**Background**
Packaging plants with several short lines still stack cartons by hand. They want a cobot palletizing station: a collaborative robot arm with its own stand, controls and gripper, which takes closed cartons from a conveyor and stacks them on two pallets while people work nearby. It moves to another line when orders change.

**Goals**
- Arm rated for 30 kg at its tool flange, gripper included; cartons up to 25 kg.
- Reference carton: 400 x 400 x 300 mm high.
- Fill two pallets, one on each side, each up to 1,219 x 1,219 mm and 144 mm high, to 1,700 mm above the floor.
- Six cartons a minute with nobody near; slower, without a fence, when someone is.
- Never drop a carton when power or air fails.
- Detect whether each pallet is in place.

**Constraints**
- 120 stations a year.
- Platform, with pallet stops, within 1,550 x 1,450 mm; pallets no more than 900 mm apart.
- Under 450 kg. Moved by forklift, with tines 100 mm wide and 40 mm thick at adjustable spacing; anchored to the floor in use.
- Cartons arrive at one end, on the site's conveyor, 750 mm high. The operator stands at the other end.
- A pallet may push its stop with 1 kN.
- Supply: single-phase 230 V, 16 A; air at 6 bar.
- Tool flange to ISO 9409-1-50-4-M6. Contact forces within ISO/TS 15066.
- Dry indoor hall with carton dust.
- Presence scanners and gates are the integrator's; the station needs safe inputs for them.

The maker is a special-machine builder with sheet-metal, welding, machining and assembly shops. It buys castings, mouldings, prints, coatings, drives, bearings and controls from regional suppliers.

## Design

**Where the shoulder has to be**

The farthest carton settles the layout. I put the pallets against guides 390 mm either side of the middle, so they stand 780 mm apart. The outer corner carton then has its centre 1,469 mm from the middle of the station. With the gripper pointing down, its cups lie 365 mm below the wrist axis J5. J5 must therefore work from 809 mm above the floor (first layer) to 2,065 mm (top of the stack).

I choose 950 mm from shoulder to elbow and 750 mm from elbow to J5, 1,700 mm together. The wrist sets the flange 185 mm to the side, so J5 itself reaches out 1,457 mm. With the arm's mounting face at 1,120 mm, the shoulder axis J2 is at 1,490 mm. J5 is then 1,608 mm away for the lowest corner carton and 1,566 mm for the highest. Both fit.

Two other layouts don't. An arm standing straight on the 150 mm base has J2 at 520 mm and needs 2,124 mm for the top corner. An arm at the conveyor end, 600 mm off the middle, needs 1,726 mm at the far corner before any height. A lifting column would work, but the fixed one already covers the stack, so I leave out its drive and guides. The far row of each layer is set first, so no carton has to pass over its neighbours.

The column is 180 mm square tube with a 10 mm wall. At J2's peak of 2,390 Nm its 892 mm length tilts about 0.0003 rad, or 0.6 mm at the flange. A 120 x 8 tube would move four times as far. It is also the cable duct.

**Six axes, five joint sizes**

J2 works hardest. Stretched level, 30 kg at 1.88 m asks 553 Nm, and I estimate 490 Nm for the arm itself: about 1,040 Nm. A 12 Nm motor through 160:1 gives 1,400 Nm at 73% efficiency. The size 58 strain wave gear allows 1,573 Nm as a mean and 2,392 Nm at starts and stops. The brake holds 12 x 160 = 1,920 Nm.

| Axis | Asked | Rated |
|---|---|---|
| J1 | 145 kg m² (estimate) to 80°/s in 0.5 s: 405 Nm | 1,090 Nm |
| J3 | 274 Nm of payload, about 370 with the links | 500 Nm |
| J4 | 30 kg at 185 mm, about 65 Nm with the wrist; swinging a carton at 5 m/s² adds 73 Nm for a moment | 104 Nm, peak 204 Nm |
| J5 | 28.5 kg, 515 mm below it, at 5 m/s²: 73 Nm | 104 Nm |
| J6 | turning the carton: about 8 Nm | 48 Nm |

J5 has a limit: a 28.5 kg carton held out level asks 144 Nm. The controller has to keep it within about 40° of hanging.

Strain wave gears leave a hollow centre for cables. A motor with a solid shaft behind its gear would push the harness outside, where it can catch on cartons. Each joint is a cartridge of frameless motor, gear, crossed roller bearing, brake and encoders, built and checked on the bench. J4 and J5 share one. The crossed roller takes the tilting load, so the torque disc carries only torque and its strain can be read for contact sensing. At J2 that disc's wall, 92 mm outside and 86 inside, sees 66 MPa at the peak. Sixteen M8 screws on a 112 mm circle hold the output by friction to 16 x 25 kN x 0.15 x 56 mm = 3,360 Nm. J1's bearing should take about 5,600 Nm of tilt; the supplier has to confirm that.

The forearm lies in the plane of J1 and the upper arm beside it, so the forearm can swing past. The links are A356, sand cast on one core each. At 120 a year that suits closed, hollow shapes which can't be milled from solid. The upper arm's 8.8 mm wall sees about 21 MPa at its waist at J2's peak. Hatches let a hand and a hex key reach the joint screws. The two largest covers are moulded in ABS and the other four sintered in PA12; each has a flat gasket against dust.

**Holding a carton by its lid**

A side clamp needs room between cartons that must stand tight, so I grip the top with vacuum. Twelve 52 mm cups, sealing at 50 mm, hold 12 x 1,963 mm² x 0.06 MPa = 1,410 N at -0.6 bar. A 28.5 kg carton at 5 m/s² sideways, with friction of 0.5, asks about 570 N. Six cups would hold that, but not a stop on the brakes alone, which I estimate at up to 1,300 N with three axes at full speed.

The manifold is one sintered PA12 piece with the ejector in it. The ejector's valve is normally open and the shut-off valve bistable, so a power cut leaves the vacuum on. If air fails, a non-return valve holds it until the carton's lid has leaked it away; whether that leaves time to set the carton down has to be tested. The exhaust runs through an open silencer, which dust can pass.

**Base, cabinet and cables**

The base is a folded 6 mm skirt on two 12 mm foot bars, with four cross ribs, two of them under the column. Ribs and end plates are arched for forklift tines, 82 mm high and 400 mm wide at the top. That leaves a rib only 52 mm deep at the arch's corners, so the ribs are 20 mm thick; a 336 mm arch would leave 62 mm there, and 14 mm plate would be as strong. Steel plate, tube and sheet are laser cut or sawn, folded, welded and coated, which needs no tooling. The column's flanges and seat are faced after welding, because welding pulls them out of flat. The flare under the arm is printed in two halves.

The cabinet faces the operator, with touchscreen and stop on a 45° slope. The arm controller stands on legs over the rear deck. Its amplifier sits on a finned wall. I buy the drives' motors, gears and bearings, the electronics except our own joint boards, and the cups, sensors and pendant.

Cables go from the controller straight across into the column, up inside it, out under a cowl and into one plug on the arm's foot. Air has its own inlet just below it. Inside, loose cores surround a 6 mm air tube through every joint. Only the air tube and three thin leads pass J6, whose lined bore is 11 mm.

**Building and servicing it**

The welded base comes first, then pallet sensors, guides, column and cabinet, and the controller on its deck. The arm follows from the foot up, with elbow and forearm joined aside. The harness is threaded and clamped before the covers close. The cowl swings in last but for the pendant. In service, a joint comes out as a whole cartridge, and the side panels open the cabinet.

**Check against the brief**

- 30 kg at the flange: met up to 1,756 mm out; beyond that the controller allows 25 kg. The farthest carton is at 1,469 mm. A 25 kg carton is met while it hangs within about 40° of plumb, since the 1.5 kg gripper leaves 28.5 kg.
- Pallets and 1,700 mm stack: met by geometry. Paths past a full neighbouring stack are to be tested.
- Six a minute: to be tested. Two 1.6 s swings, four 0.8 s strokes and 0.6 s for the vacuum make 7 s. This needs the integrator's scanner; without it, the arm keeps under 120 mm/s, and under 60 mm/s near pallets, conveyor and station, and manages less than one.
- No dropped carton: not met. The worst brake stop leaves only 8% of the grip, and the cups must hold at least twice what such a stop asks, 2,600 N. Eight 88 mm cups would hold 2,790 N, but they reach about 20 mm further out on every side and can strike the column. Their layout has to be worked out together with the joints' ranges and stops.
- Pallet detection: met for presence, one optical sensor a side. It sits 83 mm from the stop's face, so a pallet almost that far short still counts as in place; a second sensor is needed at the stop.
- Size: met, about 1,395 x 1,290 mm, with 780 mm between pallets.
- Mass: not shown. About 410 kg is 9% under the 450 kg, but 255 kg of it is an estimate; platform and gripper have to be summed part by part.
- Forklift: to be tested. The tines fit inside 380 mm overall, with the sensor cables led up beside the skirt. With the arm upright I estimate the centre of gravity at 850 mm above the floor, 768 mm above the tines. A sideways pull of 190 / 768 = 25% of the station's weight would tip it off them; at 280 mm overall, 18% would. That is still narrow for so tall a station, so it must be strapped to the carriage. A hand pallet truck, 540 mm over its forks, does not fit.
- Floor anchors: there are holes for four M12, but their hold isn't shown. They lie under the guides, which have to come off at every move. At J2's peak with the arm level, the pair on the lifting side holds less than 1 kN each; with the arm upright it holds more, which has to be worked out against the anchors' rating.
- Conveyor and operator ends: met. A carton on the conveyor puts J5 at 750 + 300 + 365 = 1,415 mm, within its working heights, and the cabinet faces the other end.
- 1 kN on a stop: to be tested. It puts about 1.75 kN on each of two M8 screws.
- Supply: met, 3 kW of the 3.7 kW available, and 6 bar.
- Tool flange: met, four M6 on a 50 mm circle, 31.5 mm pilot, 6 mm pin.
- ISO/TS 15066: to be tested. The arm runs on for 10 ms after it feels 40 N, then stops at 5 m/s². From 60 mm/s that takes 0.6 + 0.36 = 0.96 mm. A trapped hand, at 75 N/mm, gets 40 + 75 x 0.96 = 112 N against 140 N; a shin, at 60 N/mm, 98 N against 130 N; a chest, at 25 N/mm, 64 N against 140 N. From 120 mm/s, where nobody can be trapped, it takes 2.64 mm and gives at most 238 N against 280 N on the hand, 198 N against 260 N on the shin and 106 N against 280 N on the chest. At 150 mm/s a trapped hand would get about 320 N, so I accept the fewer cartons a minute. A face may take far less, so the integrator has to keep heads out of the arm's way.
- Scanner and gate inputs: met, two channels each.
- Dust: to be tested, once the controller's fan and slots have filters; only the cabinet's vents have them now.

Three more weak spots stay open. J2's gear would last roughly 16,000 h if always loaded at 1,040 Nm, with its motor averaging 1,000 rpm; I have to ask the buyer for the yearly hours. The joints have no hard stops, so their ranges rest on the controller and the harness twist needs a life test; stops have to be added. The touchscreen's middle is only 648 mm above the floor and has to go higher.

To the buyer: the model that follows still has the weaker grip. I won't release the station until that is changed, the open points above are settled, and the move by forklift, the grip in a brake stop and the forces on hand, shin and chest are tested.

design.py (build123d, millimetres) builds the pieces and their assembly, and ends with product, the parts list, where each made piece names the folder of its shop programs. Part 1 of 5:

FILE: design.py
"""Cobot palletizing station: a six-axis 30 kg arm on a fixed column, with cabinet, controller, pallet guides and vacuum gripper."""

import math
from bisect import bisect
from collections import defaultdict, namedtuple
from dataclasses import dataclass, replace
from functools import cache
from itertools import accumulate

from build123d import *


# ---------------------------------------------------------------- features that many pieces share

X, Y, Z = Vector(1, 0, 0), Vector(0, 1, 0), Vector(0, 0, 1)
UPRIGHT = (Align.CENTER, Align.CENTER, Align.MIN)
ADD, CUT = Mode.ADD, Mode.SUBTRACT
BOTH = (1, -1)

Metric = namedtuple("Metric", "pitch clear head counterbore key")
METRIC = {
    2.5: Metric(0.45, 2.9, 4.5, 5.5, 2),
    3: Metric(0.5, 3.4, 5.5, 6.5, 2.5),
    4: Metric(0.7, 4.5, 7, 8, 3),
    5: Metric(0.8, 5.5, 8.5, 10, 4),
    6: Metric(1, 6.6, 10, 11, 5),
    8: Metric(1.25, 9, 13, 15, 6),
    10: Metric(1.5, 11, 16, 18, 8),
    12: Metric(1.75, 13.5, 18, 20, 10),
}
HEAD_SUNK = 0.6  # a cap screw's head lies so far under the face

Bore = namedtuple("Bore", "how at along d depth thread pitch through")
BORES = []  # every drilled, reamed, counterbored or tapped hole of the piece being built, for its programs


def polar(radius, angle, z=0):
    return Vector(radius * math.cos(math.radians(angle)), radius * math.sin(math.radians(angle)), z)


def bolt_circle(pcd, count, z, start=None, plane=Plane.XY):
    """Points on a bolt circle; the first lies half a pitch off the x axis unless start is given."""
    start = 180 / count if start is None else start
    return [plane.from_local_coords(polar(pcd / 2, start + 360 * k / count, z)) for k in range(count)]


def block(x0, x1, y0, y1, z0, z1, mode=ADD):
    with Locations(((x0 + x1) / 2, (y0 + y1) / 2, (z0 + z1) / 2)):
        Box(abs(x1 - x0), abs(y1 - y0), abs(z1 - z0), mode=mode)


def disc(d, z0, z1, mode=ADD, plane=Plane.XY):
    with Locations(plane.offset(min(z0, z1))):
        Cylinder(d / 2, abs(z1 - z0), align=UPRIGHT, mode=mode)


def pegs(points, along, d, length, mode=ADD):
    with Locations(*[Plane(p, z_dir=along) for p in points]):
        Cylinder(d / 2, length, align=UPRIGHT, mode=mode)


def pierce(points, along, d, depth):
    """Round holes that the laser cuts or the printer leaves."""
    pegs(points, along, d, depth, CUT)


def drill(points, along, d, depth, how="drill", through=True):
    """Machined holes: drill, ream, or flat for a counterbore."""
    pegs(points, along, d, depth, CUT)
    BORES.extend(Bore(how, Vector(p), Vector(along), d, depth, 0, 0, through and how != "flat") for p in points)


def tap(points, along, d, thread, through=False, pitch=None):
    """Tapped holes; a blind one is drilled three pitches past its thread."""
    pitch = pitch or METRIC[d].pitch
    core = round((d - pitch) * 20) / 20
    depth = thread if through else thread + 3 * pitch
    pegs(points, along, d, thread, CUT)
    if not through:
        pegs(points, along, core, depth, CUT)
    BORES.extend(Bore("tap", Vector(p), Vector(along), core, depth, (d, thread), pitch, through) for p in points)


def counterbore(points, along, size, sunk, depth):
    drill(points, along, METRIC[size].clear, depth)
    drill(points, along, METRIC[size].counterbore, sunk, "flat")


def chamfered(profile):
    """Corners (d, z) or (d, z, chamfer) of a turned piece, as plain (radius, z) points."""
    corners, points = [Vector(p[0] / 2, p[1]) for p in profile], []
    for k, (corner, given) in enumerate(zip(corners, profile)):
        if len(given) == 3:
            points += [corner + (corners[(k + step) % len(corners)] - corner).normalized() * given[2] for step in (-1, 1)]
        else:
            points.append(corner)
    return [(round(p.X, 4), round(p.Y, 4)) for p in points]


def outline(points, radius=0, only=None):
    """A polygon, with all corners, or only those listed, rounded."""
    with BuildSketch() as sketch:
        Polygon(*points, align=None)
        if radius:
            chosen = [Vector(*points[k]) for k in (range(len(points)) if only is None else only)]
            fillet([v for v in sketch.vertices() if any((Vector(v) - c).length < 1e-4 for c in chosen)], radius)
    return sketch.sketch


def pad(u0, u1, v0, v1, radius=0):
    return outline([(u0, v0), (u1, v0), (u1, v1), (u0, v1)], radius)


def turned(profile, mode=ADD):
    revolve(Plane.XZ * outline(chamfered(profile)), Axis.Z, mode=mode)


def ring(outer, inner, z0, z1, mode=ADD):
    turned([(inner, z0), (outer, z0), (outer, z1), (inner, z1)], mode)


def prism(sketch, axis, start, end, mode=ADD):
    """Extrudes along X (the sketch is y, z), Y (x, z) or Z (x, y)."""
    plane = Plane.YZ if axis == X else Plane.XZ if axis == Y else Plane.XY
    extrude(Pos(axis * min(start, end)) * (plane * sketch), abs(end - start), dir=axis, mode=mode)


def inset(corners, t):
    """The line that runs t to the left of the given one."""
    points = [Vector(*c) for c in corners]
    lefts = [Z.cross((b - a).normalized()) for a, b in zip(points, points[1:])]
    lefts = [lefts[0], *((a + b) / (1 + a.dot(b)) for a, b in zip(lefts, lefts[1:])), lefts[-1]]
    return [(p.X + n.X * t, p.Y + n.Y * t) for p, n in zip(points, lefts)]


def folded(corners, t):
    """The section of a sheet that lies to the left of the corners, bent at an inside radius of its thickness."""
    other = inset(corners, t)
    with BuildSketch() as sketch:
        Polygon(*corners, *other[::-1], align=None)
        for k in range(1, len(corners) - 1):
            a, b, c = (Vector(*p) for p in corners[k - 1 : k + 2])
            outer, inner = (corners[k], other[k]) if (b - a).cross(c - b).Z > 0 else (other[k], corners[k])
            fillet(sketch.vertices().sort_by_distance((*outer, 0))[0], 2 * t)
            fillet(sketch.vertices().sort_by_distance((*inner, 0))[0], t)
    return sketch.sketch


def female(points, along, d, length, pitch=None):
    """The tapped holes of a bought unit, for its entry in the product."""
    return [{"male": False, "d": d, "pitch": pitch or METRIC[d].pitch, "from": list(Vector(p)), "to": list(Vector(p) + along * length)} for p in points]


def male(d, pitch, z0, z1):
    return [{"male": True, "d": d, "pitch": pitch, "from": [0, 0, z0], "to": [0, 0, z1]}]


# ---------------------------------------------------------------- standard parts

BUTTON_HEAD = {3: (5.7, 1.65), 4: (7.6, 2.2), 5: (9.5, 2.75), 6: (10.5, 3.3), 8: (14, 4.4)}
WASHER = {5: (10, 1), 6: (12, 1.6), 8: (16, 1.6), 10: (20, 2)}  # ISO 7089, hardened
CLINCH = {4: (5.4, 7.9, 2), 6: (8.7, 11, 4)}  # a clinch nut's shank, body and height


def make_screw(standard, d, length):
    tip = [(0, -length), (d, -length, min(0.12 * d, 0.6))]
    head, high = BUTTON_HEAD[d] if standard == "ISO7380" else (METRIC[d].head, d)
    shapes = {
        "ISO4762": [(d, 0), (head, 0), (head, high, d / 10), (0, high)],
        "ISO7380": [(d, 0), (head, 0), (head, 0.15 * high), (0.9 * head, 0.4 * high), (0.7 * head, 0.75 * high), (0.4 * head, high), (0, high)],
        "ISO4026": [(d, 0), (0, 0)],
    }
    top = shapes[standard][-1][1]
    key = METRIC[d].key * (1 if standard == "ISO4762" else 0.6)
    with BuildPart() as screw:
        turned(tip + shapes[standard])
        with BuildSketch(Plane.XY.offset(top)):
            RegularPolygon(key / 2, 6, major_radius=False)
        extrude(amount=-0.55 * (top or 0.8 * d), mode=CUT)
    return screw.part


def make_washer_screw(d, length):
    """A cap screw with a captive washer, which stands on z = 0."""
    outside, thick = WASHER[d]
    with BuildPart() as screw:
        add(Pos(0, 0, thick) * make_screw("ISO4762", d, length))
        disc(outside, 0, thick)
    return screw.part


def make_dowel(d, length):
    with BuildPart() as dowel:
        turned([(0, 0), (d, 0, d / 10), (d, length, d / 10), (0, length)])
    return dowel.part


def make_nut(d, flats, height):
    with BuildPart() as nut:
        with BuildSketch():
            RegularPolygon(flats / 2, 6, major_radius=False)
            Circle(d / 2, mode=CUT)
        extrude(amount=height)
    return nut.part


def make_clinch_nut(d):
    shank, body, height = CLINCH[d]
    with BuildPart() as nut:
        turned([(d, -0.9), (shank, -0.9), (shank, 0), (body, 0), (body, height), (d, height)])
    return nut.part


def make_stud(d, length):
    with BuildPart() as stud:
        turned([(0, 0), (d, 0), (d, length, d / 10), (0, length)])
    return stud.part


def make_ring(outer, inner, height):
    """A seal, band, washer or spacer that stands on z = 0."""
    with BuildPart() as piece:
        ring(outer, inner, 0, height)
    return piece.part


def make_o_ring(bore, cord):
    with BuildPart() as seal:
        Torus((bore + cord) / 2, cord / 2)
    return seal.part


def make_circlip(groove, thick, beam, lug):
    """DIN 471; its gap lies toward +x."""
    gap = lug / 2
    with BuildPart() as clip:
        with BuildSketch():
            with Locations((-beam / 4, 0)):
                Circle(groove / 2 + 0.75 * beam)
            add(pad(0, groove / 2 + lug - 0.5, -gap / 2 - lug, gap / 2 + lug, lug / 3))
            Circle(groove / 2, mode=CUT)
            add(pad(0, groove, -gap / 2, gap / 2), mode=CUT)
            with Locations(*[((groove + lug) / 2 - 0.5, side * (gap + lug) / 2) for side in BOTH]):
                Circle(lug / 5, mode=CUT)
        extrude(amount=thick)
    return clip.part


def make_race(outer, inner, width):
    with BuildPart() as race:
        turned([(d, z, 0.3) for d, z in ((inner, 0), (outer, 0), (outer, width), (inner, width))])
    return race.part


# ---------------------------------------------------------------- joint cartridges
# z = 0 is the face of the link that holds the joint, and the output lies toward +z.

SLIP, SEAT_PLAY = 0.04, 0.1  # come off a pilot in a turned bore, and off one in a casting
PILOT = 0.01  # comes off each pilot that centres the gear; the four together leave it 0.02 off centre at most
PRESS = 0.02  # in a pressed seat; half of it under each rotor bearing's inner ring and under the wave generator
BEARING_PLAY = 0.02  # both rotor bearings' outer rings slide in, so that only the shaft takes from their C3 clearance
BOND = 0.05  # room for adhesive
LIP_H, LIP_WALL = 3, 1.5  # the housing's pilot for the crossed roller
SHOULDER = 1.5  # behind a rotor bearing
BEARING_SHIM = 1  # behind the rear one, picked to leave the rotor 0.02 to 0.05 of end play; each bearing takes the gear's thrust one way
BRAKE_GAP = 1  # from the rear one to the brake; the thickest shim leaves 0.8
CLIP_PLAY = 0.1  # a circlip's groove is so much wider than the clip, and starts so far beyond the hub
FACE_CORD, FACE_REBATE = 1.5, 1.15  # the O-ring under the crossed roller's outer ring, and the depth of its rebate in the housing
PILOT_CORD, PILOT_GROOVE = 1, (0.75, 1.4, 0.8)  # the O-ring in its inner ring, and the torque disc's groove: depth, width, and how far under the rim
DISTANCE_PLAY, DISTANCE_PROUD, DISTANCE_BOLTS = 0.4, 0.5, 4  # a distance ring's play in its housing, how far it stands above the ledge, and its screws
SHIM = 0.15  # friction shim on the flexspline's boss
SPIGOT = 3
RECESS = 2.5  # how deep a link sits on its torque disc
RUNNING_GAP = 1  # between two links
TUBE_WALL, TUBE_EDGE, TUBE_STOP = 1, 0.3, 2  # the cable tube, and the lip that it is pressed against
LINER_WALL, LINER_PRESS = 0.5, 0.08  # its PTFE liner
ENCODER_H, ENCODER_GAP, ENCODER_HUB, HUB_BOLT = 2, 1.4, 4, 2.5  # the gap from board to ring leaves 0.4 over the chip
BOARD_T, BOARD_BOLT, BOARD_SCREW, BOARD_BOLT_ANGLE = 1.6, 2.5, 25, 30
POST_H, POST_W, POST_SLOT = 5.5, 6, 10  # the end cap's three posts under the board, and the slots between them
BRIDGE_T, BRIDGE_ARM, BRIDGE_WEB, BRIDGE_FLOOR, BRIDGE_FILLET, SPACER = 8, 8, 3.5, 1.5, 1.5, (5, 2.7, 8)
GROMMET_FLANGE = 2.5
SPLINE_BOLTS, BOSS_BOLTS, CAP_BOLTS, BRAKE_BOLTS, BOARD_BOLTS = 16, 8, 4, 3, 3
BRAKE_LEAD_HOLE, BRAKE_LEAD_ANGLE = 2.5, 120
LEAD_SLEEVE = 0.8  # wall of the sleeve that lines the end cap's hole for the motor's leads
JOINT_EARTH_BOLT, JOINT_EARTH_ANGLE = 4, 330

# The reader is the encoder chip that suits the rings' poles. The notch is for the motor's lead: its radius and width. Each socket has its angle.
Board = namedtuple("Board", "name d bore pcd chips reader encoder_d port_r notch sockets")
LARGE_BOARD = Board("Joint board 84", 84, 32, 76, 24.3, "iC-MU", 56, 35, None, (("gauge", 90), ("bus in", 180), ("bus out", 225), ("light", 315)))
SMALL_BOARD = Board("Joint board 56", 56, 20, 50, 13.5, "iC-MU150", 35, 23, (25.5, 7), LARGE_BOARD.sockets[:3])
TOOL_BOARD = SMALL_BOARD._replace(name="Tool board 56", sockets=(*LARGE_BOARD.sockets[:2], ("tool", 225), ("spare tool", 315)))


@dataclass(frozen=True)
class Size:
    gear: int
    ratio: int
    cross: tuple  # crossed roller: bore, outside, width, raceway
    circles: tuple  # its bolt circles, outer and inner
    bolts: tuple  # count, size, length into the holding link, length through the driven link
    spline: tuple  # circular spline: outside, width, bolt circle, bolt, bolt length
    cup: tuple  # flexspline: outside, length of the gear, length of the wave generator's seat
    boss: tuple  # its boss: outside, height, bore, bolt circle, bolt
    dish: tuple  # torque disc: inside, outside of the sensing wall, floor, rim
    floor: float  # where the circular spline sits
    pilot: float
    stator: tuple  # outside, bore, length
    shaft: tuple  # bore, magnet seat, brake seat, depth of the flats
    bearing: tuple  # name, bore, outside, width, outside of the inner ring
    seal: tuple  # outside, width
    brake: tuple  # outside, length, bolt circle, bolt, bolt length
    cap: tuple  # bolt, bolt length, hole for the motor lead
    tube: float
    dowel: tuple  # diameter, length in the housing, the gaps between the output's bolts that have one (uneven, so that a link fits one way only), length there
    link_wall: float
    board: Board
    retainer: tuple  # circlip DIN 471: the shaft's nose, groove, thickness, beam, lug, and the collar beyond the groove
    tube_seal: tuple  # outside, width
    steady: tuple  # bearing at the cable tube's rear end: name, bore, outside, width
    harness: tuple  # across the cables in the tube; bore of the bridge's grommet, which grips them only if it is no wider; the grommet's hole
    plug: tuple  # motor plug: its window, and its height behind the bridge
    hold: tuple  # screws that keep the cartridge together: size, length through the outer ring, length through the torque disc
    v_ring: tuple  # its catalogue name, height of the section, width of the body, fitted width
    distance: tuple = ()  # where the long screws pass through the circular spline: bore of the distance ring that stands on it, and the spline's holes

    def __post_init__(self):
        level = vars(self)
        level["housing_d"] = self.cross[1] + 2 * LIP_WALL
        level["skirt_d"] = self.housing_d + 1.5
        level["boss_top"] = self.floor + self.cup[1]
        level["cross_z"] = self.boss_top - self.boss[1] + 4
        level["cross_top"] = self.cross_z + self.cross[2]
        level["rim_h"] = self.v_ring[3] + RECESS
        level["output"] = self.cross_top + self.rim_h
        level["dish_top"] = self.boss_top + self.dish[2]
        level["spline_top"] = self.floor + self.spline[1]
        level["spline_heads"] = self.floor + self.spline[4] - 1.5 * self.spline[3] if self.distance else self.spline_top
        level["gear_room"] = self.spline[0] + 1
        level["seal_top"] = self.floor - FACE_REBATE if self.distance else self.floor
        level["seal_z"] = self.seal_top - self.seal[1]
        level["front_bearing"] = self.seal_z - SHOULDER - self.bearing[3]
        level["stator_top"] = self.front_bearing - 3
        level["stator_end"] = self.stator_top - self.stator[2]
        level["brake_top"] = self.stator_end - 4
        level["cap_top"] = self.brake_top - self.brake[1]
        level["housing_end"] = self.cap_top - SPIGOT
        level["rear_top"] = self.cap_top - BRAKE_GAP
        level["rear_bearing"] = self.rear_top - self.bearing[3]
        level["flange_end"] = self.rear_bearing - BEARING_SHIM - SHOULDER
        level["cap_end"] = self.flange_end - POST_H
        level["shaft_end"] = self.cap_end + ENCODER_GAP + ENCODER_H
        level["encoder_top"] = self.cap_end - BOARD_T - ENCODER_GAP
        level["hub_end"] = self.encoder_top - ENCODER_H - ENCODER_HUB
        level["bridge_top"] = self.cap_end - BOARD_T - SPACER[2]
        level["bridge_end"] = self.bridge_top - BRIDGE_T
        level["plug_end"] = self.bridge_end - self.plug[2]
        level["tube_end"] = self.bridge_top - self.steady[3]
        level["tube_top"] = self.dish_top - TUBE_STOP
        level["cap_pcd"] = (self.pilot + self.stator[0]) / 2
        level["lead_r"] = (self.stator[0] + self.brake[0]) / 4
        level["brake_lead_r"] = min(self.brake[0], self.board.d) / 2 - 2.5 + 1.5 * (self.brake[0] < self.board.d)
        level["bearing_bore"] = self.bearing[2] + BEARING_PLAY
        level["bearing_seat"] = self.bearing[1] + PRESS / 2
        level["seal_land"] = self.bearing[1] - SLIP  # the front bearing passes over it without touching
        level["tail_d"] = self.bearing[1] - 1
        level["nose_d"] = self.retainer[0]
        level["nose_z"] = self.floor + 1
        level["nose_seat"] = self.nose_d + PRESS / 2
        level["hub_top"] = self.nose_z + self.cup[2]
        level["groove_z"] = self.hub_top + CLIP_PLAY
        level["groove_w"] = self.retainer[2] + CLIP_PLAY
        level["nose_end"] = self.groove_z + self.groove_w + self.retainer[5]
        level["tube_seal_z"] = self.nose_end + 0.5
        level["liner_bore"] = self.tube - 2 * (TUBE_WALL + LINER_WALL)
        level["grommet_hole"] = self.harness[2]
        level["face_ring"] = (self.distance[0] if self.distance else self.gear_room) + 1
        level["rebate"] = self.face_ring + 2 * FACE_CORD - 0.2  # a little under the O-ring's outside, so that it stays put
        level["pilot_ring"] = self.cross[0] - 2 * PILOT_CORD


LARGE = Size(50, 160, (90, 210, 25, 150), (187, 112), (12, 8, 90, 40), (170, 22, 150, 8, 35), (128, 58, 24), (80, 12, 40, 60, 10), (79, 87, 8, 142), 8, 164,
             (140, 84, 50), (32, 54, 50, 1.5), ("6909", 45, 68, 12, 56), (62, 7), (118, 24, 100, 5, 30), (5, 20, 8), 28, (6, 20, (0, 4, 7), 20), 14, LARGE_BOARD,
             (42, 39.5, 1.75, 4.5, 6.5, 3.8), (62, 7), ("6707", 35, 44, 5), (16, 19.5, 25), (19, 13, 10), (4, 30, 12), ("VL-140", 6.5, 6, 7.5))
# J2's gear is a CSG-58-160 component set: 969 Nm at 2,000 rpm, 1,573 Nm as a mean, 2,392 Nm at starts and stops.
HEAVY = replace(LARGE, gear=58, cross=(95, 210, 30, 144), circles=(175, 112), bolts=(16, 8, 100, 40), spline=(195, 25, 175, 4, 45), cup=(148, 67, 28), boss=(92.8, 16, 46, 65, 12),
                dish=(86, 92, 9, 142), pilot=158, stator=(140, 84, 65), brake=(118, 28, 100, 5, 35), cap=(4, 20, 8), dowel=(6, 14, (0, 5, 9), 20), hold=(4, 35, 12), distance=(154, 11))
MEDIUM = Size(40, 160, (80, 165, 22, 122), (148, 97), (10, 6, 75, 35), (135, 17, 120, 6, 30), (102, 47, 20), (64, 9, 32, 48, 8), (64, 71, 7, 116), 7, 132,
              (112, 68, 40), (25, 43, 39, 1.2), ("6907", 35, 55, 10, 45), (52, 7), (92, 20, 72, 4, 22), (4, 20, 7), 22, (5, 18, (0, 3, 6), 18), 12, LARGE_BOARD,
              (32, 30.3, 1.5, 3.6, 5.2, 2.6), (47, 7), ("6706", 30, 37, 4), (15, 17.5, 23), (19, 13, 10), (4, 25, 12), ("VL-120", 6.5, 6, 7.5))
SMALL = Size(25, 100, (55, 120, 15, 84), (105, 65), (8, 5, 50, 30), (85, 10, 75, 4, 16), (63, 30, 10), (40, 7, 20, 30, 5), (41, 46, 5, 76), 5, 86,
             (70, 42, 28), (19.5, 28.5, 28, 0.7), ("6805", 25, 37, 7, 28.8), (35, 5), (56, 16, 46, 3, 18), (3, 14, 5), 18, (4, 12, (0,), 16), 8, SMALL_BOARD,
             (23, 22, 1.2, 2.9, 4.3, 1.5), (40, 7), ("6705", 25, 32, 4), (13, 13, 21), (11, 8, 6), (3, 18, 14), ("VA-75", 6, 6.8, 9))
MINI = Size(20, 100, (35, 95, 15, 64), (83, 45), (8, 4, 45, 35), (70, 8, 62, 3, 14), (51, 25, 7.5), (32, 6, 16, 23, 4), (31.4, 34.4, 4, 56), 4, 70,
            (56, 33, 22), (15, 23.5, 23, 0.6), ("6804", 20, 32, 7, 23.8), (30, 5), (46, 14, 38, 2.5, 16), (2.5, 12, 4.2), 14, (3, 10, (0,), 28), 19, TOOL_BOARD,
            (18, 17, 1.2, 2.4, 3.9, 1.5), (30, 6), ("6704", 20, 27, 4), (10, 11, 17), (11, 8, 6), (3, 18, 14), ("VA-55", 5, 5.5, 7))


def outer_bolts(j, z, plane=Plane.XY):
    return bolt_circle(j.circles[0], j.bolts[0], z, plane=plane)


def inner_bolts(j, z, plane=Plane.XY):
    return bolt_circle(j.circles[1], j.bolts[0], z, plane=plane)


def spline_bolts(j, z):
    return bolt_circle(j.spline[2], DISTANCE_BOLTS if j.distance else SPLINE_BOLTS, z, 0)


def boss_bolts(j, z):
    return bolt_circle(j.boss[3], BOSS_BOLTS, z)


def cap_bolts(j, z):
    return bolt_circle(j.cap_pcd, CAP_BOLTS, z)


def brake_bolts(j, z):
    return bolt_circle(j.brake[2], BRAKE_BOLTS, z)


def board_bolts(board, z):
    return bolt_circle(board.pcd, BOARD_BOLTS, z, BOARD_BOLT_ANGLE)


def between_bolts(j, circle, gaps, z, plane=Plane.XY):
    return [bolt_circle(circle, j.bolts[0], z, 0, plane)[k] for k in gaps]


def dowel_places(j, z, plane=Plane.XY):
    return between_bolts(j, j.circles[1], j.dowel[2], z, plane)


def housing_dowel(j, z, plane=Plane.XY):
    return between_bolts(j, j.circles[0], (1,), z, plane)


def hold_screws(j, circle, z):
    return between_bolts(j, circle, (2, 2 + j.bolts[0] // 2), z)


def joint_earth(j):
    return polar(j.lead_r, JOINT_EARTH_ANGLE, j.flange_end)


def housing_profile(j):
    top, past_ring, roller_bore = j.cross_z + LIP_H, j.bearing[4] + 3, j.cross[1] + PILOT
    if j.distance:  # the crossed roller stands on the distance ring alone, and the housing's O-ring lies under the circular spline
        ledge = [(roller_bore, j.cross_z - DISTANCE_PROUD), (j.gear_room, j.cross_z - DISTANCE_PROUD, 0.5)]
        web = [(j.rebate, j.floor), (j.rebate, j.seal_top)]
    else:
        ledge = [(roller_bore, j.cross_z), (j.rebate, j.cross_z), (j.rebate, j.cross_z - FACE_REBATE), (j.gear_room, j.cross_z - FACE_REBATE, 0.3)]
        web = []
    return [
        (j.pilot - 1, j.housing_end, 0.5), (j.pilot - 1, -10.5), (j.pilot - SEAT_PLAY, -9), (j.pilot - SEAT_PLAY, 0), (j.housing_d, 0, 0.5), (j.housing_d, top, 0.3),
        (roller_bore, top, 0.5), *ledge, (j.gear_room, j.floor + 6), (j.spline[0] + PILOT, j.floor + 5),
        (j.spline[0] + PILOT, j.floor), *web, (j.seal[0], j.seal_top, 0.5), (j.seal[0], j.seal_z), (past_ring, j.seal_z), (past_ring, j.seal_z - SHOULDER),
        (j.bearing_bore, j.seal_z - SHOULDER), (j.bearing_bore, j.front_bearing, 0.5), (j.stator[0] - 4, j.front_bearing), (j.stator[0] - 4, j.stator_top),
        (j.stator[0] + BOND, j.stator_top), (j.stator[0] + BOND, j.housing_end, 0.5),
    ]


def roller_seat_holes(j, depth):
    """The holes under the crossed roller's outer ring."""
    drill(outer_bolts(j, j.cross_z), -Z, METRIC[j.bolts[1]].clear, depth)
    tap(hold_screws(j, j.circles[0], j.cross_z), -Z, j.hold[0], j.hold[1] - (j.cross[2] - j.hold[0] - HEAD_SUNK) + 1.5)


def make_joint_housing(j):
    with BuildPart() as housing:
        turned(housing_profile(j))
        if j.distance:
            drill(outer_bolts(j, j.floor), -Z, METRIC[j.bolts[1]].clear, j.floor)
            drill(housing_dowel(j, 0), Z, j.dowel[0], j.floor, "ream")
            tap(spline_bolts(j, j.floor), -Z, j.spline[3], j.floor, through=True)
        else:
            roller_seat_holes(j, j.cross_z)
            drill(housing_dowel(j, 0), Z, j.dowel[0], j.dowel[1] / 2 + 1, "ream", False)
            tap(spline_bolts(j, j.floor), -Z, j.spline[3], j.spline[4] - j.spline[1] + 1.5 * METRIC[j.spline[3]].pitch)
        tap(cap_bolts(j, j.housing_end), Z, j.cap[0], j.cap[1] - (j.housing_end - j.flange_end) + 1.5)
    return housing.part


def distance_ring_profile(j):
    bore, outside, low, high = j.distance[0], j.gear_room - DISTANCE_PLAY, j.spline_top, j.cross_z
    return [
        (bore, low + FACE_REBATE, 0.3), (j.rebate, low + FACE_REBATE), (j.rebate, low), (outside, low, 0.5),
        (outside, high, 0.5), (j.rebate, high), (j.rebate, high - FACE_REBATE), (bore, high - FACE_REBATE, 0.3),
    ]


def make_distance_ring(j):
    """Clamped between circular spline and crossed roller. An O-ring in each end keeps the grease from the screws."""
    with BuildPart() as distance:
        turned(distance_ring_profile(j))
        roller_seat_holes(j, j.cross_z - j.spline_top)
        counterbore(spline_bolts(j, j.cross_z), -Z, j.spline[3], j.cross_z - j.spline_heads, j.cross_z - j.spline_top)
    return distance.part


def cap_profile(j):
    seat, seat_end, past_ring = j.bearing_bore, j.flange_end + SHOULDER, j.bearing[4] + 3
    outside, inside = j.board.pcd + POST_W, j.board.pcd - POST_W
    return [
        (outside, j.cap_end, 0.3), (outside, j.flange_end), (j.pilot - 1, j.flange_end, 0.3), (j.pilot - 1, j.housing_end), (j.stator[0], j.housing_end),
        (j.stator[0], j.cap_top, 0.5), (seat, j.cap_top, 0.5), (seat, seat_end), (past_ring, seat_end), (past_ring, j.flange_end),
        (inside, j.flange_end), (inside, j.cap_end, 0.3),
    ]


def post_slots(board):
    """Start and sweep of the arcs between the board's posts."""
    clear = math.ceil(math.degrees((POST_W + POST_SLOT) / board.pcd))
    return [(round(math.degrees(math.atan2(p.Y, p.X))) + clear, 360 / BOARD_BOLTS - 2 * clear) for p in board_bolts(board, 0)]


def brake_screw_z(j):
    return j.brake_top - j.brake[3] - HEAD_SUNK


def make_end_cap(j):
    """The board stands on three posts, clear of the cap. J6 has no earth screw: its link has J5's."""
    open_behind = j.brake[2] > j.board.d
    with BuildPart() as cap:
        turned(cap_profile(j))
        with BuildSketch(Plane.XY.offset(j.cap_end)):
            for start, sweep in post_slots(j.board):
                SlotArc(Edge.make_circle(j.board.pcd / 2, start_angle=start, end_angle=start + sweep), POST_SLOT)
        extrude(amount=POST_H, dir=Z, mode=CUT)
        drill(cap_bolts(j, j.flange_end), Z, METRIC[j.cap[0]].clear, j.housing_end - j.flange_end)
        drill([polar(j.lead_r, 0, j.flange_end)], Z, j.cap[2], j.cap_top - j.flange_end)
        drill([polar(j.brake_lead_r, BRAKE_LEAD_ANGLE, j.flange_end)], Z, BRAKE_LEAD_HOLE, j.cap_top - j.flange_end)
        tap(board_bolts(j.board, j.cap_end), Z, BOARD_BOLT, BOARD_SCREW - (j.cap_end - j.bridge_end) + 1)
        if j is not MINI:
            tap([joint_earth(j)], Z, JOINT_EARTH_BOLT, 6)
        engaged = j.brake[4] - (brake_screw_z(j) - j.cap_top)
        tap(brake_bolts(j, j.cap_top), -Z, j.brake[3], j.cap_top - j.flange_end if open_behind else engaged + 1, through=open_behind)
    return cap.part


def shaft_profile(j):
    """The seal's land ends in a cone, which leads its lip on from a fitting sleeve over the nose."""
    seat, land, rear, front = j.bearing_seat, j.seal_land, j.rear_bearing - 1, j.front_bearing + j.bearing[3]
    return [
        (j.shaft[0], j.shaft_end), (j.tail_d - PILOT, j.shaft_end, 0.3), (j.tail_d - PILOT, rear), (seat, rear, 0.3), (seat, j.rear_top), (j.shaft[2] - SLIP, j.rear_top, 0.3),
        (j.shaft[2] - SLIP, j.brake_top), (j.shaft[1] - BOND, j.brake_top), (j.shaft[1] - BOND, j.front_bearing), (seat, j.front_bearing), (seat, front), (land, front + 1),
        (land, j.floor), (land - (land - j.nose_d) / 3, j.nose_z), (j.nose_seat, j.nose_z), (j.nose_seat, j.nose_end, 0.3), (j.shaft[0], j.nose_end),
    ]


def shaft_flats(j):
    """Height above the axis, start and end of the flats that drive the wave generator and the brake disc."""
    return [(j.nose_d / 2 - j.shaft[3], j.nose_z, j.nose_end), (j.shaft[2] / 2 - j.shaft[3], j.rear_top, j.brake_top - 2)]


def make_rotor_shaft(j):
    with BuildPart() as shaft:
        turned(shaft_profile(j))
        ring(j.nose_d + 1, j.retainer[1], j.groove_z, j.groove_z + j.groove_w, CUT)
        for high, start, end in shaft_flats(j):
            block(high, high + 5, -20, 20, start, end, CUT)
    return shaft.part


def torque_disc_profile(j):
    inside, wall, _, rim = j.dish
    seat, way, spigot_end = j.tube - PRESS, j.liner_bore, j.boss_top - j.boss[1]
    return [
        (seat, spigot_end, 0.3), (j.boss[2] - PILOT, spigot_end, 0.3), (j.boss[2] - PILOT, j.boss_top + SHIM), (wall, j.boss_top + SHIM, 0.3), (wall, j.cross_top - 4.5),
        (j.cross[0] - PILOT, j.cross_top - 4), (j.cross[0] - PILOT, j.cross_top), (rim - SEAT_PLAY, j.cross_top), (rim - SEAT_PLAY, j.output, 0.5), (inside, j.output, 0.3),
        (inside, j.dish_top), (way, j.dish_top, 1.2), (way, j.tube_top), (seat, j.tube_top),
    ]


def pilot_groove(j):
    """Diameter, upper edge and width of the groove for the torque disc's O-ring."""
    deep, wide, under = PILOT_GROOVE
    return j.cross[0] - 2 * deep, j.cross_top - under, wide


def make_torque_disc(j):
    """Carries the gear's torque through a thin wall, whose strain is read; the crossed roller takes all else."""
    root, edge, wide = pilot_groove(j)
    with BuildPart() as dish:
        turned(torque_disc_profile(j))
        ring(j.cross[0], root, edge - wide, edge, CUT)
        drill(boss_bolts(j, j.dish_top), -Z, METRIC[j.boss[4]].clear, j.dish[2])
        drill(inner_bolts(j, j.output), -Z, METRIC[j.bolts[1]].clear, j.rim_h)
        counterbore(hold_screws(j, j.circles[1], j.output), -Z, j.hold[0], j.hold[0] + HEAD_SUNK, j.rim_h)
        drill(dowel_places(j, j.output), -Z, j.dowel[0], j.rim_h, "ream")
    return dish.part


def gauge_anchor(j, rise):
    return Vector(j.dish[0] / 2 - 1.3, 0, j.dish_top + rise)


def make_gauge_band(j):
    """Two bridges on one foil, with a potted block that takes the pull of their lead."""
    with BuildPart() as band:
        ring(j.dish[0], j.dish[0] - 0.6, j.dish_top + 1, j.dish_top + 4.5)
        block(gauge_anchor(j, 0).X - 1, j.dish[0] / 2 - 0.2, -1.5, 1.5, j.dish_top, j.dish_top + 4.5)
    return band.part


def make_cable_tube(j):
    with BuildPart() as tube:
        ring(j.tube, j.tube - 2 * TUBE_WALL, j.tube_end, j.tube_top)
        chamfer(tube.edges().filter_by(GeomType.CIRCLE), TUBE_EDGE)
    return tube.part


def make_tube_bridge(j):
    """Stands over the board. It steadies the cable tube in a bearing, and holds the harness and the motor plug."""
    (_, _, outside, width), (w, h, _) = j.steady, j.plug
    with BuildPart() as bridge:
        with BuildSketch(Plane.XY.offset(j.bridge_end)):
            Circle(outside / 2 + BRIDGE_WEB)
            with PolarLocations(j.board.pcd / 4, BOARD_BOLTS, BOARD_BOLT_ANGLE):
                SlotCenterToCenter(j.board.pcd / 2, BRIDGE_ARM)
            add(pad(0, j.lead_r + h / 2 + BRIDGE_WEB, -w / 2 - BRIDGE_WEB, w / 2 + BRIDGE_WEB, BRIDGE_WEB))
            for grow in (BRIDGE_FILLET, -BRIDGE_FILLET):  # rounds the crotches
                offset(amount=grow)
            with Locations((j.lead_r, 0)):
                Rectangle(h, w, mode=CUT)
            Circle(j.grommet_hole / 2, mode=CUT)
        extrude(amount=BRIDGE_T, dir=Z)
        disc(outside - PRESS, j.bridge_top - width, j.bridge_top, CUT)
        disc(outside - 2 * SHOULDER, j.bridge_end + BRIDGE_FLOOR, j.bridge_top, CUT)
        drill(board_bolts(j.board, j.bridge_top), -Z, METRIC[BOARD_BOLT].clear, BRIDGE_T)
    return bridge.part


def make_motor_plug(w, h, high):
    with BuildPart() as plug:
        prism(pad(-w / 2 - 1.5, w / 2 + 1.5, -h / 2, h / 2, 1), Z, 0, high)
        snap_body(w, h, BRIDGE_T + 4, BRIDGE_T, 4)
    return plug.part


def make_joint_board(board):
    """Reads the encoder rings and the torque bridges, on two channels."""
    with BuildPart() as pcb:
        ring(board.d, board.bore, 0, BOARD_T)
        pierce([(p.X, -p.Y, 0) for p in board_bolts(board, 0)], Z, 2.7, BOARD_T)
        if board.notch:
            with BuildSketch(), Locations((board.notch[0] + 10, 0)):
                SlotCenterToCenter(20, board.notch[1])
            extrude(amount=BOARD_T, mode=CUT)
    return pcb.part


def d_bore(d, flat, z0, z1):
    with BuildSketch(Plane.XY.offset(z0)) as shape:
        Circle(d / 2)
        with Locations((flat + d / 2, 0)):
            Rectangle(d, d, mode=CUT)
    extrude(shape.sketch, z1 - z0, dir=Z, mode=CUT)


def make_stator(j):
    outside, bore, length = j.stator
    head = length / 8
    with BuildPart() as stator:
        turned([(bore + 4, j.stator_end), (outside - 4, j.stator_end), (outside - 4, j.stator_end + head), (outside, j.stator_end + head), (outside, j.stator_top, 0.4),
                (bore, j.stator_top), (bore, j.stator_end + head), (bore + 4, j.stator_end + head)])
    return stator.part


def make_rotor(j):
    with BuildPart() as rotor:
        ring(j.stator[1] - 1.2, j.shaft[1], j.stator_end + j.stator[2] / 8, j.stator_top)
    return rotor.part


def make_circular_spline(j):
    with BuildPart() as spline:
        turned([(j.cup[0] + 0.4, j.floor), (j.spline[0], j.floor, 0.4), (j.spline[0], j.floor + j.spline[1], 0.4), (j.cup[0] + 0.4, j.floor + j.spline[1])])
        pierce(spline_bolts(j, j.floor), Z, METRIC[j.spline[3]].clear, j.spline[1])
        if j.distance:
            pierce(outer_bolts(j, j.floor), Z, j.distance[1], j.spline[1])
    return spline.part


def make_flexspline(j):
    cup, (boss, high, bore, _, bolt) = j.cup[0], j.boss
    under = j.boss_top - high
    with BuildPart() as flexspline:
        turned([(cup - 1.6, j.nose_z), (cup, j.nose_z), (cup, under + 0.8), (boss, under + 0.8), (boss, j.boss_top), (bore, j.boss_top, 0.4), (bore, under), (cup - 1.6, under)])
        pierce(boss_bolts(j, under), Z, bolt, high)
    return flexspline.part


def make_friction_shim(j):
    with BuildPart() as shim:
        ring(j.boss[0], j.boss[2], 0, SHIM)
        pierce(boss_bolts(j, 0), Z, METRIC[j.boss[4]].clear, SHIM)
    return shim.part


# Each encoder ring has two fine-pitch tracks on a steel carrier: 64 and 63 pairs of 1.28 mm poles on the large rings, 32 and 31 pairs of 1.5 mm poles on the small.
# Their field falls to a tenth in each 1.1 mm, so a chip sees less than 0.1 % of the ring on the board's other side.
def make_motor_encoder(j):
    with BuildPart() as encoder:
        turned([(j.shaft[0], j.shaft_end - ENCODER_H), (j.board.encoder_d, j.shaft_end - ENCODER_H), (j.board.encoder_d, j.shaft_end), (j.tail_d + 3, j.shaft_end),
                (j.tail_d + 3, j.shaft_end + 3), (j.tail_d + BOND / 2, j.shaft_end + 3), (j.tail_d + BOND / 2, j.shaft_end), (j.shaft[0], j.shaft_end)])
    return encoder.part


def hub_screw(j):
    return [(j.tube / 2 + ENCODER_HUB, 0, j.hub_end + ENCODER_HUB / 2)]


def make_output_encoder(j):
    """Comes off the cable tube with one screw, and frees the board. Its hub runs in the bridge's bearing."""
    bore, journal, hub, back = j.tube + PILOT, j.steady[1] - PILOT, j.tube + 2 * ENCODER_HUB, j.encoder_top - ENCODER_H
    with BuildPart() as encoder:
        turned([(bore, j.tube_end), (journal, j.tube_end, 0.3), (journal, j.hub_end), (hub, j.hub_end), (hub, back), (j.board.encoder_d, back), (j.board.encoder_d, j.encoder_top), (bore, j.encoder_top, 0.3)])
        pierce(hub_screw(j), -X, HUB_BOLT, ENCODER_HUB + 1)
    return encoder.part


def make_wave_generator(j):
    """Its hub holds the seal that runs on the cable tube, and is wide enough under it for the spread circlip and its pliers."""
    (flat, start, _), (seal, width) = shaft_flats(j)[0], j.tube_seal
    top, cam_top = j.tube_seal_z + width, start + j.spline[1] - 1
    with BuildPart() as plug:
        turned([(0, start), (j.cup[0] - 2, start), (j.cup[0] - 2, cam_top), (seal + 6, cam_top), (seal + 6, top), (seal, top, 0.5), (seal, j.tube_seal_z), (seal - 2, j.tube_seal_z), (seal - 2, j.hub_top), (0, j.hub_top)])
        d_bore(j.nose_d, flat + SLIP, start, j.hub_top)
        chamfer(plug.edges().filter_by(GeomType.CIRCLE).group_by(Axis.Z)[0].sort_by(SortBy.RADIUS)[0], 0.3)
    return plug.part


def make_cross_outer(j):
    with BuildPart() as outer:
        turned([(j.cross[3] + 0.2, j.cross_z), (j.cross[1], j.cross_z, 0.5), (j.cross[1], j.cross_top, 0.5), (j.cross[3] + 0.2, j.cross_top)])
        for points, bolt in ((outer_bolts(j, j.cross_top), j.bolts[1]), (hold_screws(j, j.circles[0], j.cross_top), j.hold[0])):
            pierce(points, -Z, METRIC[bolt].clear, j.cross[2])
            pierce(points, -Z, METRIC[bolt].counterbore, bolt + HEAD_SUNK)
    return outer.part


def inner_ring_threads(j):
    """Places, size and depth; they are blind, so that no grease gets out along them."""
    deep = j.cross[2] - 3
    return (inner_bolts(j, j.cross_top), j.bolts[1], deep), (hold_screws(j, j.circles[1], j.cross_top), j.hold[0], deep)


def make_cross_inner(j):
    with BuildPart() as inner:
        turned([(j.cross[0], j.cross_z, 0.5), (j.cross[3], j.cross_z), (j.cross[3], j.cross_top), (j.cross[0], j.cross_top, 0.5)])
        for points, bolt, deep in inner_ring_threads(j):
            pierce(points, -Z, bolt, deep)
    return inner.part


def brake_disc_sizes(j):
    """Hub, friction disc and the disc's level."""
    return j.shaft[2] + 4, j.brake[2] - METRIC[j.brake[3]].clear - 3, j.cap_top + j.brake[1] / 3


def make_brake_body(j):
    hub, lining, level = brake_disc_sizes(j)
    with BuildPart() as brake:
        ring(j.brake[0], hub + 1, j.cap_top, j.brake_top)
        disc(lining + 1, level - 0.2, level + 3.2, CUT)
        pierce(brake_bolts(j, j.brake_top), -Z, METRIC[j.brake[3]].clear, j.brake[1])
        pierce(brake_bolts(j, j.brake_top), -Z, METRIC[j.brake[3]].counterbore, j.brake[3] + HEAD_SUNK)
    return brake.part


def make_brake_disc(j):
    hub, lining, level = brake_disc_sizes(j)
    with BuildPart() as rotor:
        disc(hub, level - 3, level + 6)
        disc(lining, level, level + 3)
        d_bore(j.shaft[2], shaft_flats(j)[1][0] + SLIP, level - 3, level + 6)
    return rotor.part


def make_v_ring(j):
    """Stretched onto the torque disc, with its back on the next link; its lip runs on the crossed roller's outer ring."""
    rim, (_, section, body, fitted) = j.dish[3], j.v_ring
    bore, outside, hinge = rim - min(round(0.021 * rim, 1), 2.3), rim + 2 * section, fitted - body
    with BuildPart() as seal:
        turned([(bore, hinge), (rim + 2, hinge), (outside - 1, -0.5), (outside, -0.5), (outside, 0.7), (rim + 4, hinge + 1.2), (outside, hinge + body / 2), (outside, fitted), (bore, fitted)])
    return seal.part


# ---------------------------------------------------------------- the arm's links
# Each lies along X, is symmetric about z = 0 (the mould's parting), and has its cross axes along Y.

SHOULDER_HEIGHT, UPPER_ARM, FOREARM, WRIST_OFFSET, FLANGE_REACH = 370, 950, 750, 185, 180
J1_FACE, J2_FACE, J3_FACE, J4_FACE, J5_FACE, J6_FACE = 160, 118, 85, 184, 59, 101.5  # where each cartridge is seated
COVER_WALL, BOSS_WALL, COVER_SEAT, COVER_DRAFT, GASKET_T, GASKET_GAP = 2.4, 1.8, 3.5, 0.75, 1, 0.8
COVER_LAND = 1  # a cover's rim ends in a land instead of a feather edge
GATE, GATE_ROOM, GATE_SEAL = (10, 2), 1, 2  # a moulded cover's gate, along and under its rim; how far the gasket stands back from it
RING_BOLT, RING_SCREW, RING_SUNK, RING_PLAY = 3, 8, 2, 0.4
CLAMP_BOLT, CLAMP_STUD, CLAMP_W, GUIDE_PLAY = 6, 8, 12, 2.5  # the harness's clamp, and its guides, which it turns and slides in
UPPER_CLAMP, FOREARM_CLAMP = (MEDIUM.harness[0], 34), (SMALL.harness[0], 16)  # across the cables, and height
FOOT_DOWEL = (8, 30, 10)  # diameter, length, and how far it stands in the arm's foot

FOOT_D, FOOT_H, FOOT_FLARE, FOOT_BORE, FOOT_PCD, FOOT_BOLTS, FOOT_BOLT, FOOT_SCALLOP = 284, 23, 78, 190, 248, 8, 10, (36, 263)
BASE_D, BASE_RING_Z, BASE_NECK = 226, 125, 218
PLUG_Z, PLUG_FACE, PLUG_PAD, BASE_AIR_Z = 67, 143, (115, 56), 11  # the pad for the arm's connector and its air inlet lies under the cowl
PLUG_FLANGE, PLUG_BODY, PLUG_WINDOW, PLUG_HOLES, PLUG_BOLT = (93, 43.4, 4), (73, 43, 28), (62, 36, 9), (83, 32), 4  # heavy-duty connector, size 10 B
PLUG_INSERT, PLUG_HOOD, PLUG_GLAND = 12, 72, (44, 35, 64)  # how far the insert stands behind; the hood's height; its M40 gland: across, length, from the pad

LED_LEAD_Z, LED_LEAD_HOLE, LED_GROOVE = 131, 3, 2.6  # way for the status light's leads
SHOULDER_TOP, SHOULDER_CORNER, SHOULDER_BARREL, SHOULDER_SKIRT = 125, 45, 218, 19
ELBOW_BALL, ELBOW_BARREL, ELBOW_RING_X, ELBOW_D, ELBOW_NECK = 92, 177, 133, 150, 143
WRIST_BALL, WRIST_BARREL, WRIST_RING_X, WRIST_D, WRIST_NECK = 66, 126, 92, 108, 100
J2_BARREL, J5_BARREL = 225, 131
BLENDS = {"shoulder": 12, "upper arm": 15, "elbow": 12, "forearm": 3, "wrist": 25}

# x, outer y, inner y, half width, fullness
UPPER_ARM_ROWS = [(-118, -362, -140, 118, 2), (60, -358, -143, 114, 2.2), (150, -344, -156, 101, 2.4), (300, -326, -170, 84, 2.6), (450, -315, -175, 74, 2.6),
                  (600, -309, -174, 72, 2.6), (750, -311, -167, 78, 2.5), (880, -319, -152, 90, 2.2), (1044, -322, -148, 94, 2)]
UPPER_ARM_ENDS = (118, 94)
FOREARM_ROWS = [(J4_FACE, -65, 65, 65, 2), (300, -61, 61, 61, 2), (450, -56, 56, 56, 2), (600, -52, 52, 53, 2), (690, -57, 57, 63, 2), (819, -62, 62, 69, 2)]
FOREARM_END = 69

Seat = namedtuple("Seat", "size plane pad")  # a cartridge is screwed onto it
Socket = namedtuple("Socket", "size plane rim pad spot clamp", defaults=[0])  # it is screwed onto a cartridge's output; spot: the screws' spot faces; clamp: where a harness clamp stands
Hatch = namedtuple("Hatch", "plane window shift screws bolt screw flange")
Neck = namedtuple("Neck", "plane d start end outer reach lip")  # the step that a green ring sits on
Link = namedtuple("Link", "wall seats sockets hatches necks")


def hatch(centre, angle, distance, window, shift, screws, bolt):
    normal = polar(1, angle)
    plane = Plane(Vector(*centre) + normal * distance, polar(1, angle + 90), normal)
    return Hatch(plane, window, shift, tuple(screws), bolt, *{3: (10, 11), 4: (12, 14)}[bolt])


def around(radius, angles, shift=0):
    return [(round(polar(radius, a).X + shift, 1), round(polar(radius, a).Y, 1)) for a in angles]


J1_SEAT = Plane((J1_FACE, 0, 0), -Y, X)
J1_SOCKET = Plane((J1_FACE - SHOULDER_HEIGHT, 0, 0), Y, X)
J2_SEAT = Plane((0, -J2_FACE, 0), -X, -Y)
J2_SOCKET = Plane((0, -J2_FACE, 0), X, -Y)
J3_SOCKET = Plane((UPPER_ARM, -J3_FACE, 0), X, -Y)
J3_SEAT = Plane((0, -J3_FACE, 0), -X, -Y)
J4_PLANE = Plane((J4_FACE, 0, 0), Y, -X)
J5_SOCKET = Plane((FOREARM, -J5_FACE, 0), X, Y)
J5_SEAT = Plane((0, -J5_FACE, 0), -X, Y)
J6_SEAT = Plane((J6_FACE, -WRIST_OFFSET, 0), -Y, X)
PLUG_SEAT = Plane((PLUG_Z, PLUG_FACE, 0), X, Y)

# Each cover's seam lies in one plane, so that its seat can be faced on three axes
SHOULDER_HATCH = hatch((0, 0), 29, 63, (170, 170), -26, around(97, range(30, 360, 60), -26), 4)
J2_HATCH = hatch((0, -251), 247, 54, (174, 174), 6, around(95, (0, 60, 125, -125, -60), 6), 4)
J3_HATCH = hatch((UPPER_ARM, -235), 285, 43, (144, 124), -8, [(-100, 0), (-25, 70), (51, 50), (51, -50), (-25, -70)], 4)
ELBOW_HATCH = hatch((0, 0), 149, 44, (134, 134), 9, around(73, (78, 145, -145, -78)), 3)
FOREARM_HATCH = hatch((FOREARM, 0), 75, 32, (90, 90), 3, around(51, range(45, 360, 90), 3), 3)
WRIST_HATCH = hatch((0, -WRIST_OFFSET), 247, 22, (116, 96), 6, [(63, 29), (-37, 39), (-37, -39), (63, -29)], 3)

GATED_END = {SHOULDER_HATCH: -1, J2_HATCH: 1}  # the two large covers are moulded, the others sintered

UPPER_EARTH = Plane(J2_SOCKET.from_local_coords((-75, 0, HEAVY.output + HEAVY.link_wall)), X, -Y)

BASE_RING = Neck(J1_SEAT, BASE_NECK, BASE_RING_Z - J1_FACE, 0, 229, SHOULDER_SKIRT - RUNNING_GAP, 0)
ELBOW_RING = Neck(Plane((J4_FACE, 0, 0), Y, X), ELBOW_NECK, ELBOW_RING_X - J4_FACE, -RUNNING_GAP, 153, 4, 133)
WRIST_RING = Neck(J6_SEAT, WRIST_NECK, WRIST_RING_X - J6_FACE, 0, 110, 20.5, 0)

BASE = Link(10, [Seat(LARGE, J1_SEAT, 24)], [], [], [BASE_RING])
SHOULDER_LINK = Link(9, [Seat(HEAVY, J2_SEAT, 25)], [Socket(LARGE, J1_SOCKET, SHOULDER_SKIRT, BASE_D, 18)], [SHOULDER_HATCH], [])
UPPER_LINK = Link(8.8, [], [Socket(HEAVY, J2_SOCKET, RUNNING_GAP, J2_BARREL - 3, 17, 92), Socket(MEDIUM, J3_SOCKET, RUNNING_GAP, ELBOW_BARREL + 6, 16, -75)], [J2_HATCH, J3_HATCH], [])
ELBOW = Link(7, [Seat(MEDIUM, J3_SEAT, 21)], [Socket(SMALL, J4_PLANE, RUNNING_GAP, ELBOW_BARREL, 16)], [ELBOW_HATCH], [ELBOW_RING])
FORE_LINK = Link(6, [Seat(SMALL, J4_PLANE, 17)], [Socket(SMALL, J5_SOCKET, RUNNING_GAP, J5_BARREL + 6, 11, -30)], [FOREARM_HATCH], [])
WRIST = Link(6, [Seat(SMALL, J5_SEAT, 17), Seat(MINI, J6_SEAT, 15)], [], [WRIST_HATCH], [WRIST_RING])


def cross_section(x, y0, y1, half_width, fullness):
    """A closed outline across X; fullness 2 is an ellipse, 3 is fuller."""
    y, half, edges = (y0 + y1) / 2, (y1 - y0) / 2, []
    turns = [k * math.pi / 400 for k in range(401)]
    for high in (half_width, -half_width):
        fine = [Vector(x, y + half * math.copysign(abs(math.cos(t)) ** (2 / fullness), math.cos(t)), high * abs(math.sin(t)) ** (2 / fullness) * (0 < k < 400)) for k, t in enumerate(turns)]
        run = [0, *accumulate((b - a).length for a, b in zip(fine, fine[1:]))]
        spots = [(bisect(run, s := run[-1] * k / 12) - 1, s) for k in range(1, 12)]
        points = [fine[0], *(fine[i] + (fine[i + 1] - fine[i]) * ((s - run[i]) / (run[i + 1] - run[i])) for i, s in spots), fine[-1]]
        ways = [Vector(0, -0.025, way * math.copysign(1, high)).normalized() * (run[-1] / 12) for way in BOTH]
        edges.append(Edge.make_spline(points, ways, parameters=list(range(13)), scale=False))
    return Wire(edges)


def dome(row, depth):
    """Rows that close an end over the given depth."""
    x, y0, y1, half_width, fullness = row
    y = (y0 + y1) / 2
    return [(x + depth * (1 - math.sqrt(1 - f * f)), y + (y0 - y) * f, y + (y1 - y) * f, half_width * f, fullness) for f in (0.05, 0.12, 0.2, 0.3, 0.4, 0.5, 0.6, 0.7, 0.8, 0.87, 0.93, 0.97, 0.99, 1)]


def evened(rows, count=40):
    """Rows at even steps, on curves that pass through the given ones and never overshoot them."""
    steps = [math.hypot(b[0] - a[0], max(abs(v - u) for u, v in zip(a[1:4], b[1:4]))) for a, b in zip(rows, rows[1:])]
    rates = [[(v - u) / h for u, v in zip(a, b)] for a, b, h in zip(rows, rows[1:], steps)]
    slopes = [rates[0], *([2 * p * q / (p + q) if p * q > 0 else 0 for p, q in zip(a, b)] for a, b in zip(rates, rates[1:])), rates[-1]]
    out = []
    for i in range(count):
        s, k = i * sum(steps) / (count - 1), 0
        while k < len(steps) - 1 and s > steps[k]:
            s, k = s - steps[k], k + 1
        t, h = s / steps[k], steps[k]
        out.append([(1 + 2 * t) * (1 - t) ** 2 * a + t * (1 - t) ** 2 * h * p + t * t * (3 - 2 * t) * b + t * t * (t - 1) * h * q for a, b, p, q in zip(rows[k], rows[k + 1], slopes[k], slopes[k + 1])])
    return out


def lofted(rows, wall, start, end):
    """A smooth limb along X, a wall's thickness inside its rows; start and end are the depths of its domes."""
    rows = [(x, y0 + wall, y1 - wall, half_width - wall, fullness) for x, y0, y1, half_width, fullness in rows]
    first = dome((rows[0][0] + wall, *rows[0][1:]), start - wall) if start else rows[:1]
    last = dome((rows[-1][0] - wall, *rows[-1][1:]), wall - end)[::-1]
    return Solid.make_loft([cross_section(*row) for row in evened(first + rows[1:-1] + last)])


def egg(ball, neck_x, neck_r, end_x):
    """Half section of a ball that runs out into a neck along X."""
    blend = math.degrees(math.acos((ball - neck_r) / neck_x) + 0.3 * math.asin((ball - neck_r) / neck_x)) - 10
    with BuildSketch() as sketch:
        with BuildLine():
            crown = CenterArc((0, 0), ball, 180, blend - 180)
            Spline(crown @ 1, (end_x, neck_r), tangents=(crown % 1, (1, -0.4 * (ball - neck_r) / neck_x)))
            Polyline((end_x, neck_r), (end_x, 0), (-ball, 0))
        make_face()
    return sketch.sketch


def spun(sketch, y=0, mode=ADD):
    revolve(Pos(0, y, 0) * sketch, Axis((0, y, 0), X), mode=mode)


def barrel(x, d, y0, y1):
    pegs([(x, min(y0, y1), 0)], Y, d, abs(y1 - y0))


def blend(piece, radius):
    """Rounds the crotch where a barrel leaves a body."""
    barrels = [f for f in piece.faces().filter_by(GeomType.CYLINDER) if abs(f.axis_of_rotation.direction.Y) > 0.9]
    fillet([e for f in barrels for e in f.edges().filter_by(GeomType.BSPLINE)], radius)


@cache
def skin(name, wall=0):
    """The outer body of a link with its cover, or the room that lies a wall's thickness inside it."""
    with BuildPart() as shape:
        if name == "base" and wall:
            spun(pad(FOOT_H, J1_FACE, 0, BASE_D / 2 - wall))
        elif name == "base":
            spun(outline([(0, 0), (0, FOOT_D / 2), (FOOT_H, FOOT_D / 2), (FOOT_FLARE, BASE_D / 2), (J1_FACE, BASE_D / 2), (J1_FACE, 0)], 30, [2, 3]))
            high, half = PLUG_PAD[0], PLUG_PAD[1] / 2
            prism(outline([(0, -half), (high, -half), (high + 0.7, 0), (high, half), (0, half)], 5, [1, 3]), Y, 0, PLUG_FACE)  # its top is drafted from the parting
        elif name == "shoulder":
            foot, top, r = J1_SOCKET.origin.X + SHOULDER_SKIRT, SHOULDER_TOP - wall, BASE_D / 2 - wall
            spun(outline([(foot, 0), (foot, r), (top, r), (top, 0)], SHOULDER_CORNER - wall, [2]))
            barrel(0, SHOULDER_BARREL - 2 * wall, 0, -J2_FACE)
        elif name == "upper arm":
            add(lofted(UPPER_ARM_ROWS, wall, *UPPER_ARM_ENDS))
            if not wall:
                barrel(0, J2_BARREL, -251, -J2_FACE - RUNNING_GAP)
                barrel(UPPER_ARM, ELBOW_BARREL, -235, -J3_FACE - RUNNING_GAP)
        elif name == "elbow":
            spun(egg(ELBOW_BALL - wall, ELBOW_RING_X, ELBOW_D / 2 - wall, ELBOW_RING_X))
            disc(ELBOW_D - 2 * wall, ELBOW_RING.start, ELBOW_RING.end, plane=ELBOW_RING.plane)
            barrel(0, ELBOW_BARREL - 2 * wall, 0, -J3_FACE)
            split(bisect_by=J3_SEAT, keep=Keep.BOTTOM)
        elif name == "forearm":
            add(lofted(FOREARM_ROWS, wall, 0, FOREARM_END))
            if not wall:
                barrel(FOREARM, J5_BARREL, 0, -J5_FACE + RUNNING_GAP)
        else:
            spun(egg(WRIST_BALL - wall, WRIST_RING_X, WRIST_D / 2 - wall, WRIST_RING_X), -WRIST_OFFSET)
            disc(WRIST_D - 2 * wall, WRIST_RING.start, WRIST_RING.end, plane=WRIST_RING.plane)
            barrel(0, WRIST_BARREL - 2 * wall, -WRIST_OFFSET, -J5_FACE)
        if name in BLENDS and not wall:
            blend(shape, BLENDS[name])
    return shape.part


def window(h):
    with BuildSketch() as sketch:
        with Locations((h.shift, 0)):
            SlotOverall(*h.window) if h.window[0] > h.window[1] else Circle(h.window[0] / 2)
    return sketch.sketch


def hatch_screws(h, z=0):
    return [h.plane.from_local_coords((u, v, z)) for u, v in h.screws]


def ring_screws(neck, d):
    """Place and direction of the two screws that hold a green ring."""
    return [(neck.plane.from_local_coords((0, side * d / 2, (neck.start + neck.end) / 2)), neck.plane.y_dir * -side) for side in BOTH]


SPOT_FACE = 1.5  # the wall behind a socket is cast so much thicker


def cored(name, link):
    """The cored room of a link: inside its walls, behind its seats, sockets and cover flanges."""
    with BuildPart() as room:
        add(skin(name, link.wall))
        for h in link.hatches:
            split(bisect_by=h.plane.offset(-h.flange), keep=Keep.BOTTOM)
        for j, plane, thick in link.seats:
            disc(j.housing_d + 14, -thick, 20, CUT, plane)
        for j, plane, rim, boss, *_ in link.sockets:
            disc(boss, rim - 20, j.output + j.link_wall + SPOT_FACE, CUT, plane)
        for j, plane, *_ in link.sockets:
            disc(j.dish[0], j.output - 2 * RECESS - 1, j.output + j.link_wall + SPOT_FACE + 1, ADD, plane)
        for h in link.hatches:
            extrude(h.plane.offset(-h.flange - 1) * window(h), h.flange + 12, dir=h.plane.z_dir)
    return room.part


def cast_and_machine(name, link):
    add(skin(name))
    for h in link.hatches:
        split(bisect_by=h.plane, keep=Keep.BOTTOM)
    add(cored(name, link), mode=CUT)
    for j, plane, thick in link.seats:
        revolve(plane * (Plane.XZ * outline(chamfered([(0, -thick - 1), (j.pilot, -thick - 1), (j.pilot, -1), (j.pilot + 2, 0), (j.pilot + 2, 9), (0, 9)]))), Axis(plane.origin, plane.z_dir), mode=CUT)
        engaged = j.bolts[2] - (j.cross_top - j.bolts[1] - HEAD_SUNK)
        tap(outer_bolts(j, 0, plane), -plane.z_dir, j.bolts[1], engaged + 1.5 * METRIC[j.bolts[1]].pitch)
        drill(housing_dowel(j, 0, plane), -plane.z_dir, j.dowel[0] + SLIP, j.dowel[1] / 2 + 1, "ream", False)
    for j, plane, rim, _, spot, clamp in link.sockets:
        floor, back = j.output - RECESS, j.output + j.link_wall
        bore = [(0, rim - 9), (j.skirt_d + 1, rim - 9), (j.skirt_d + 1, rim), (j.skirt_d, rim + 0.5), (j.skirt_d, floor), (j.dish[3], floor), (j.dish[3], j.output), (0, j.output)]
        revolve(plane * (Plane.XZ * outline(chamfered(bore))), Axis(plane.origin, plane.z_dir), mode=CUT)
        drill(inner_bolts(j, j.output, plane), plane.z_dir, METRIC[j.bolts[1]].clear, j.link_wall + SPOT_FACE)
        drill(dowel_places(j, j.output, plane), plane.z_dir, j.dowel[0] + SLIP, j.link_wall + SPOT_FACE, "ream")
        drill(inner_bolts(j, back + 2 * SPOT_FACE, plane), -plane.z_dir, spot, 2 * SPOT_FACE, "flat")
        if clamp:
            tap([plane.from_local_coords((clamp, 0, floor))], plane.z_dir, CLAMP_BOLT, back + SPOT_FACE - floor, True)
    for h in link.hatches:
        tap(hatch_screws(h), -h.plane.z_dir, h.bolt, h.screw - COVER_SEAT - GASKET_GAP + 1.5 * METRIC[h.bolt].pitch)
    for neck in link.necks:
        revolve(neck.plane * (Plane.XZ * pad(neck.d / 2, neck.d / 2 + 12, neck.start, neck.end + 1)), Axis(neck.plane.origin, neck.plane.z_dir), mode=CUT)
        for point, along in ring_screws(neck, neck.d):
            tap([point], along, RING_BOLT, 5.8)
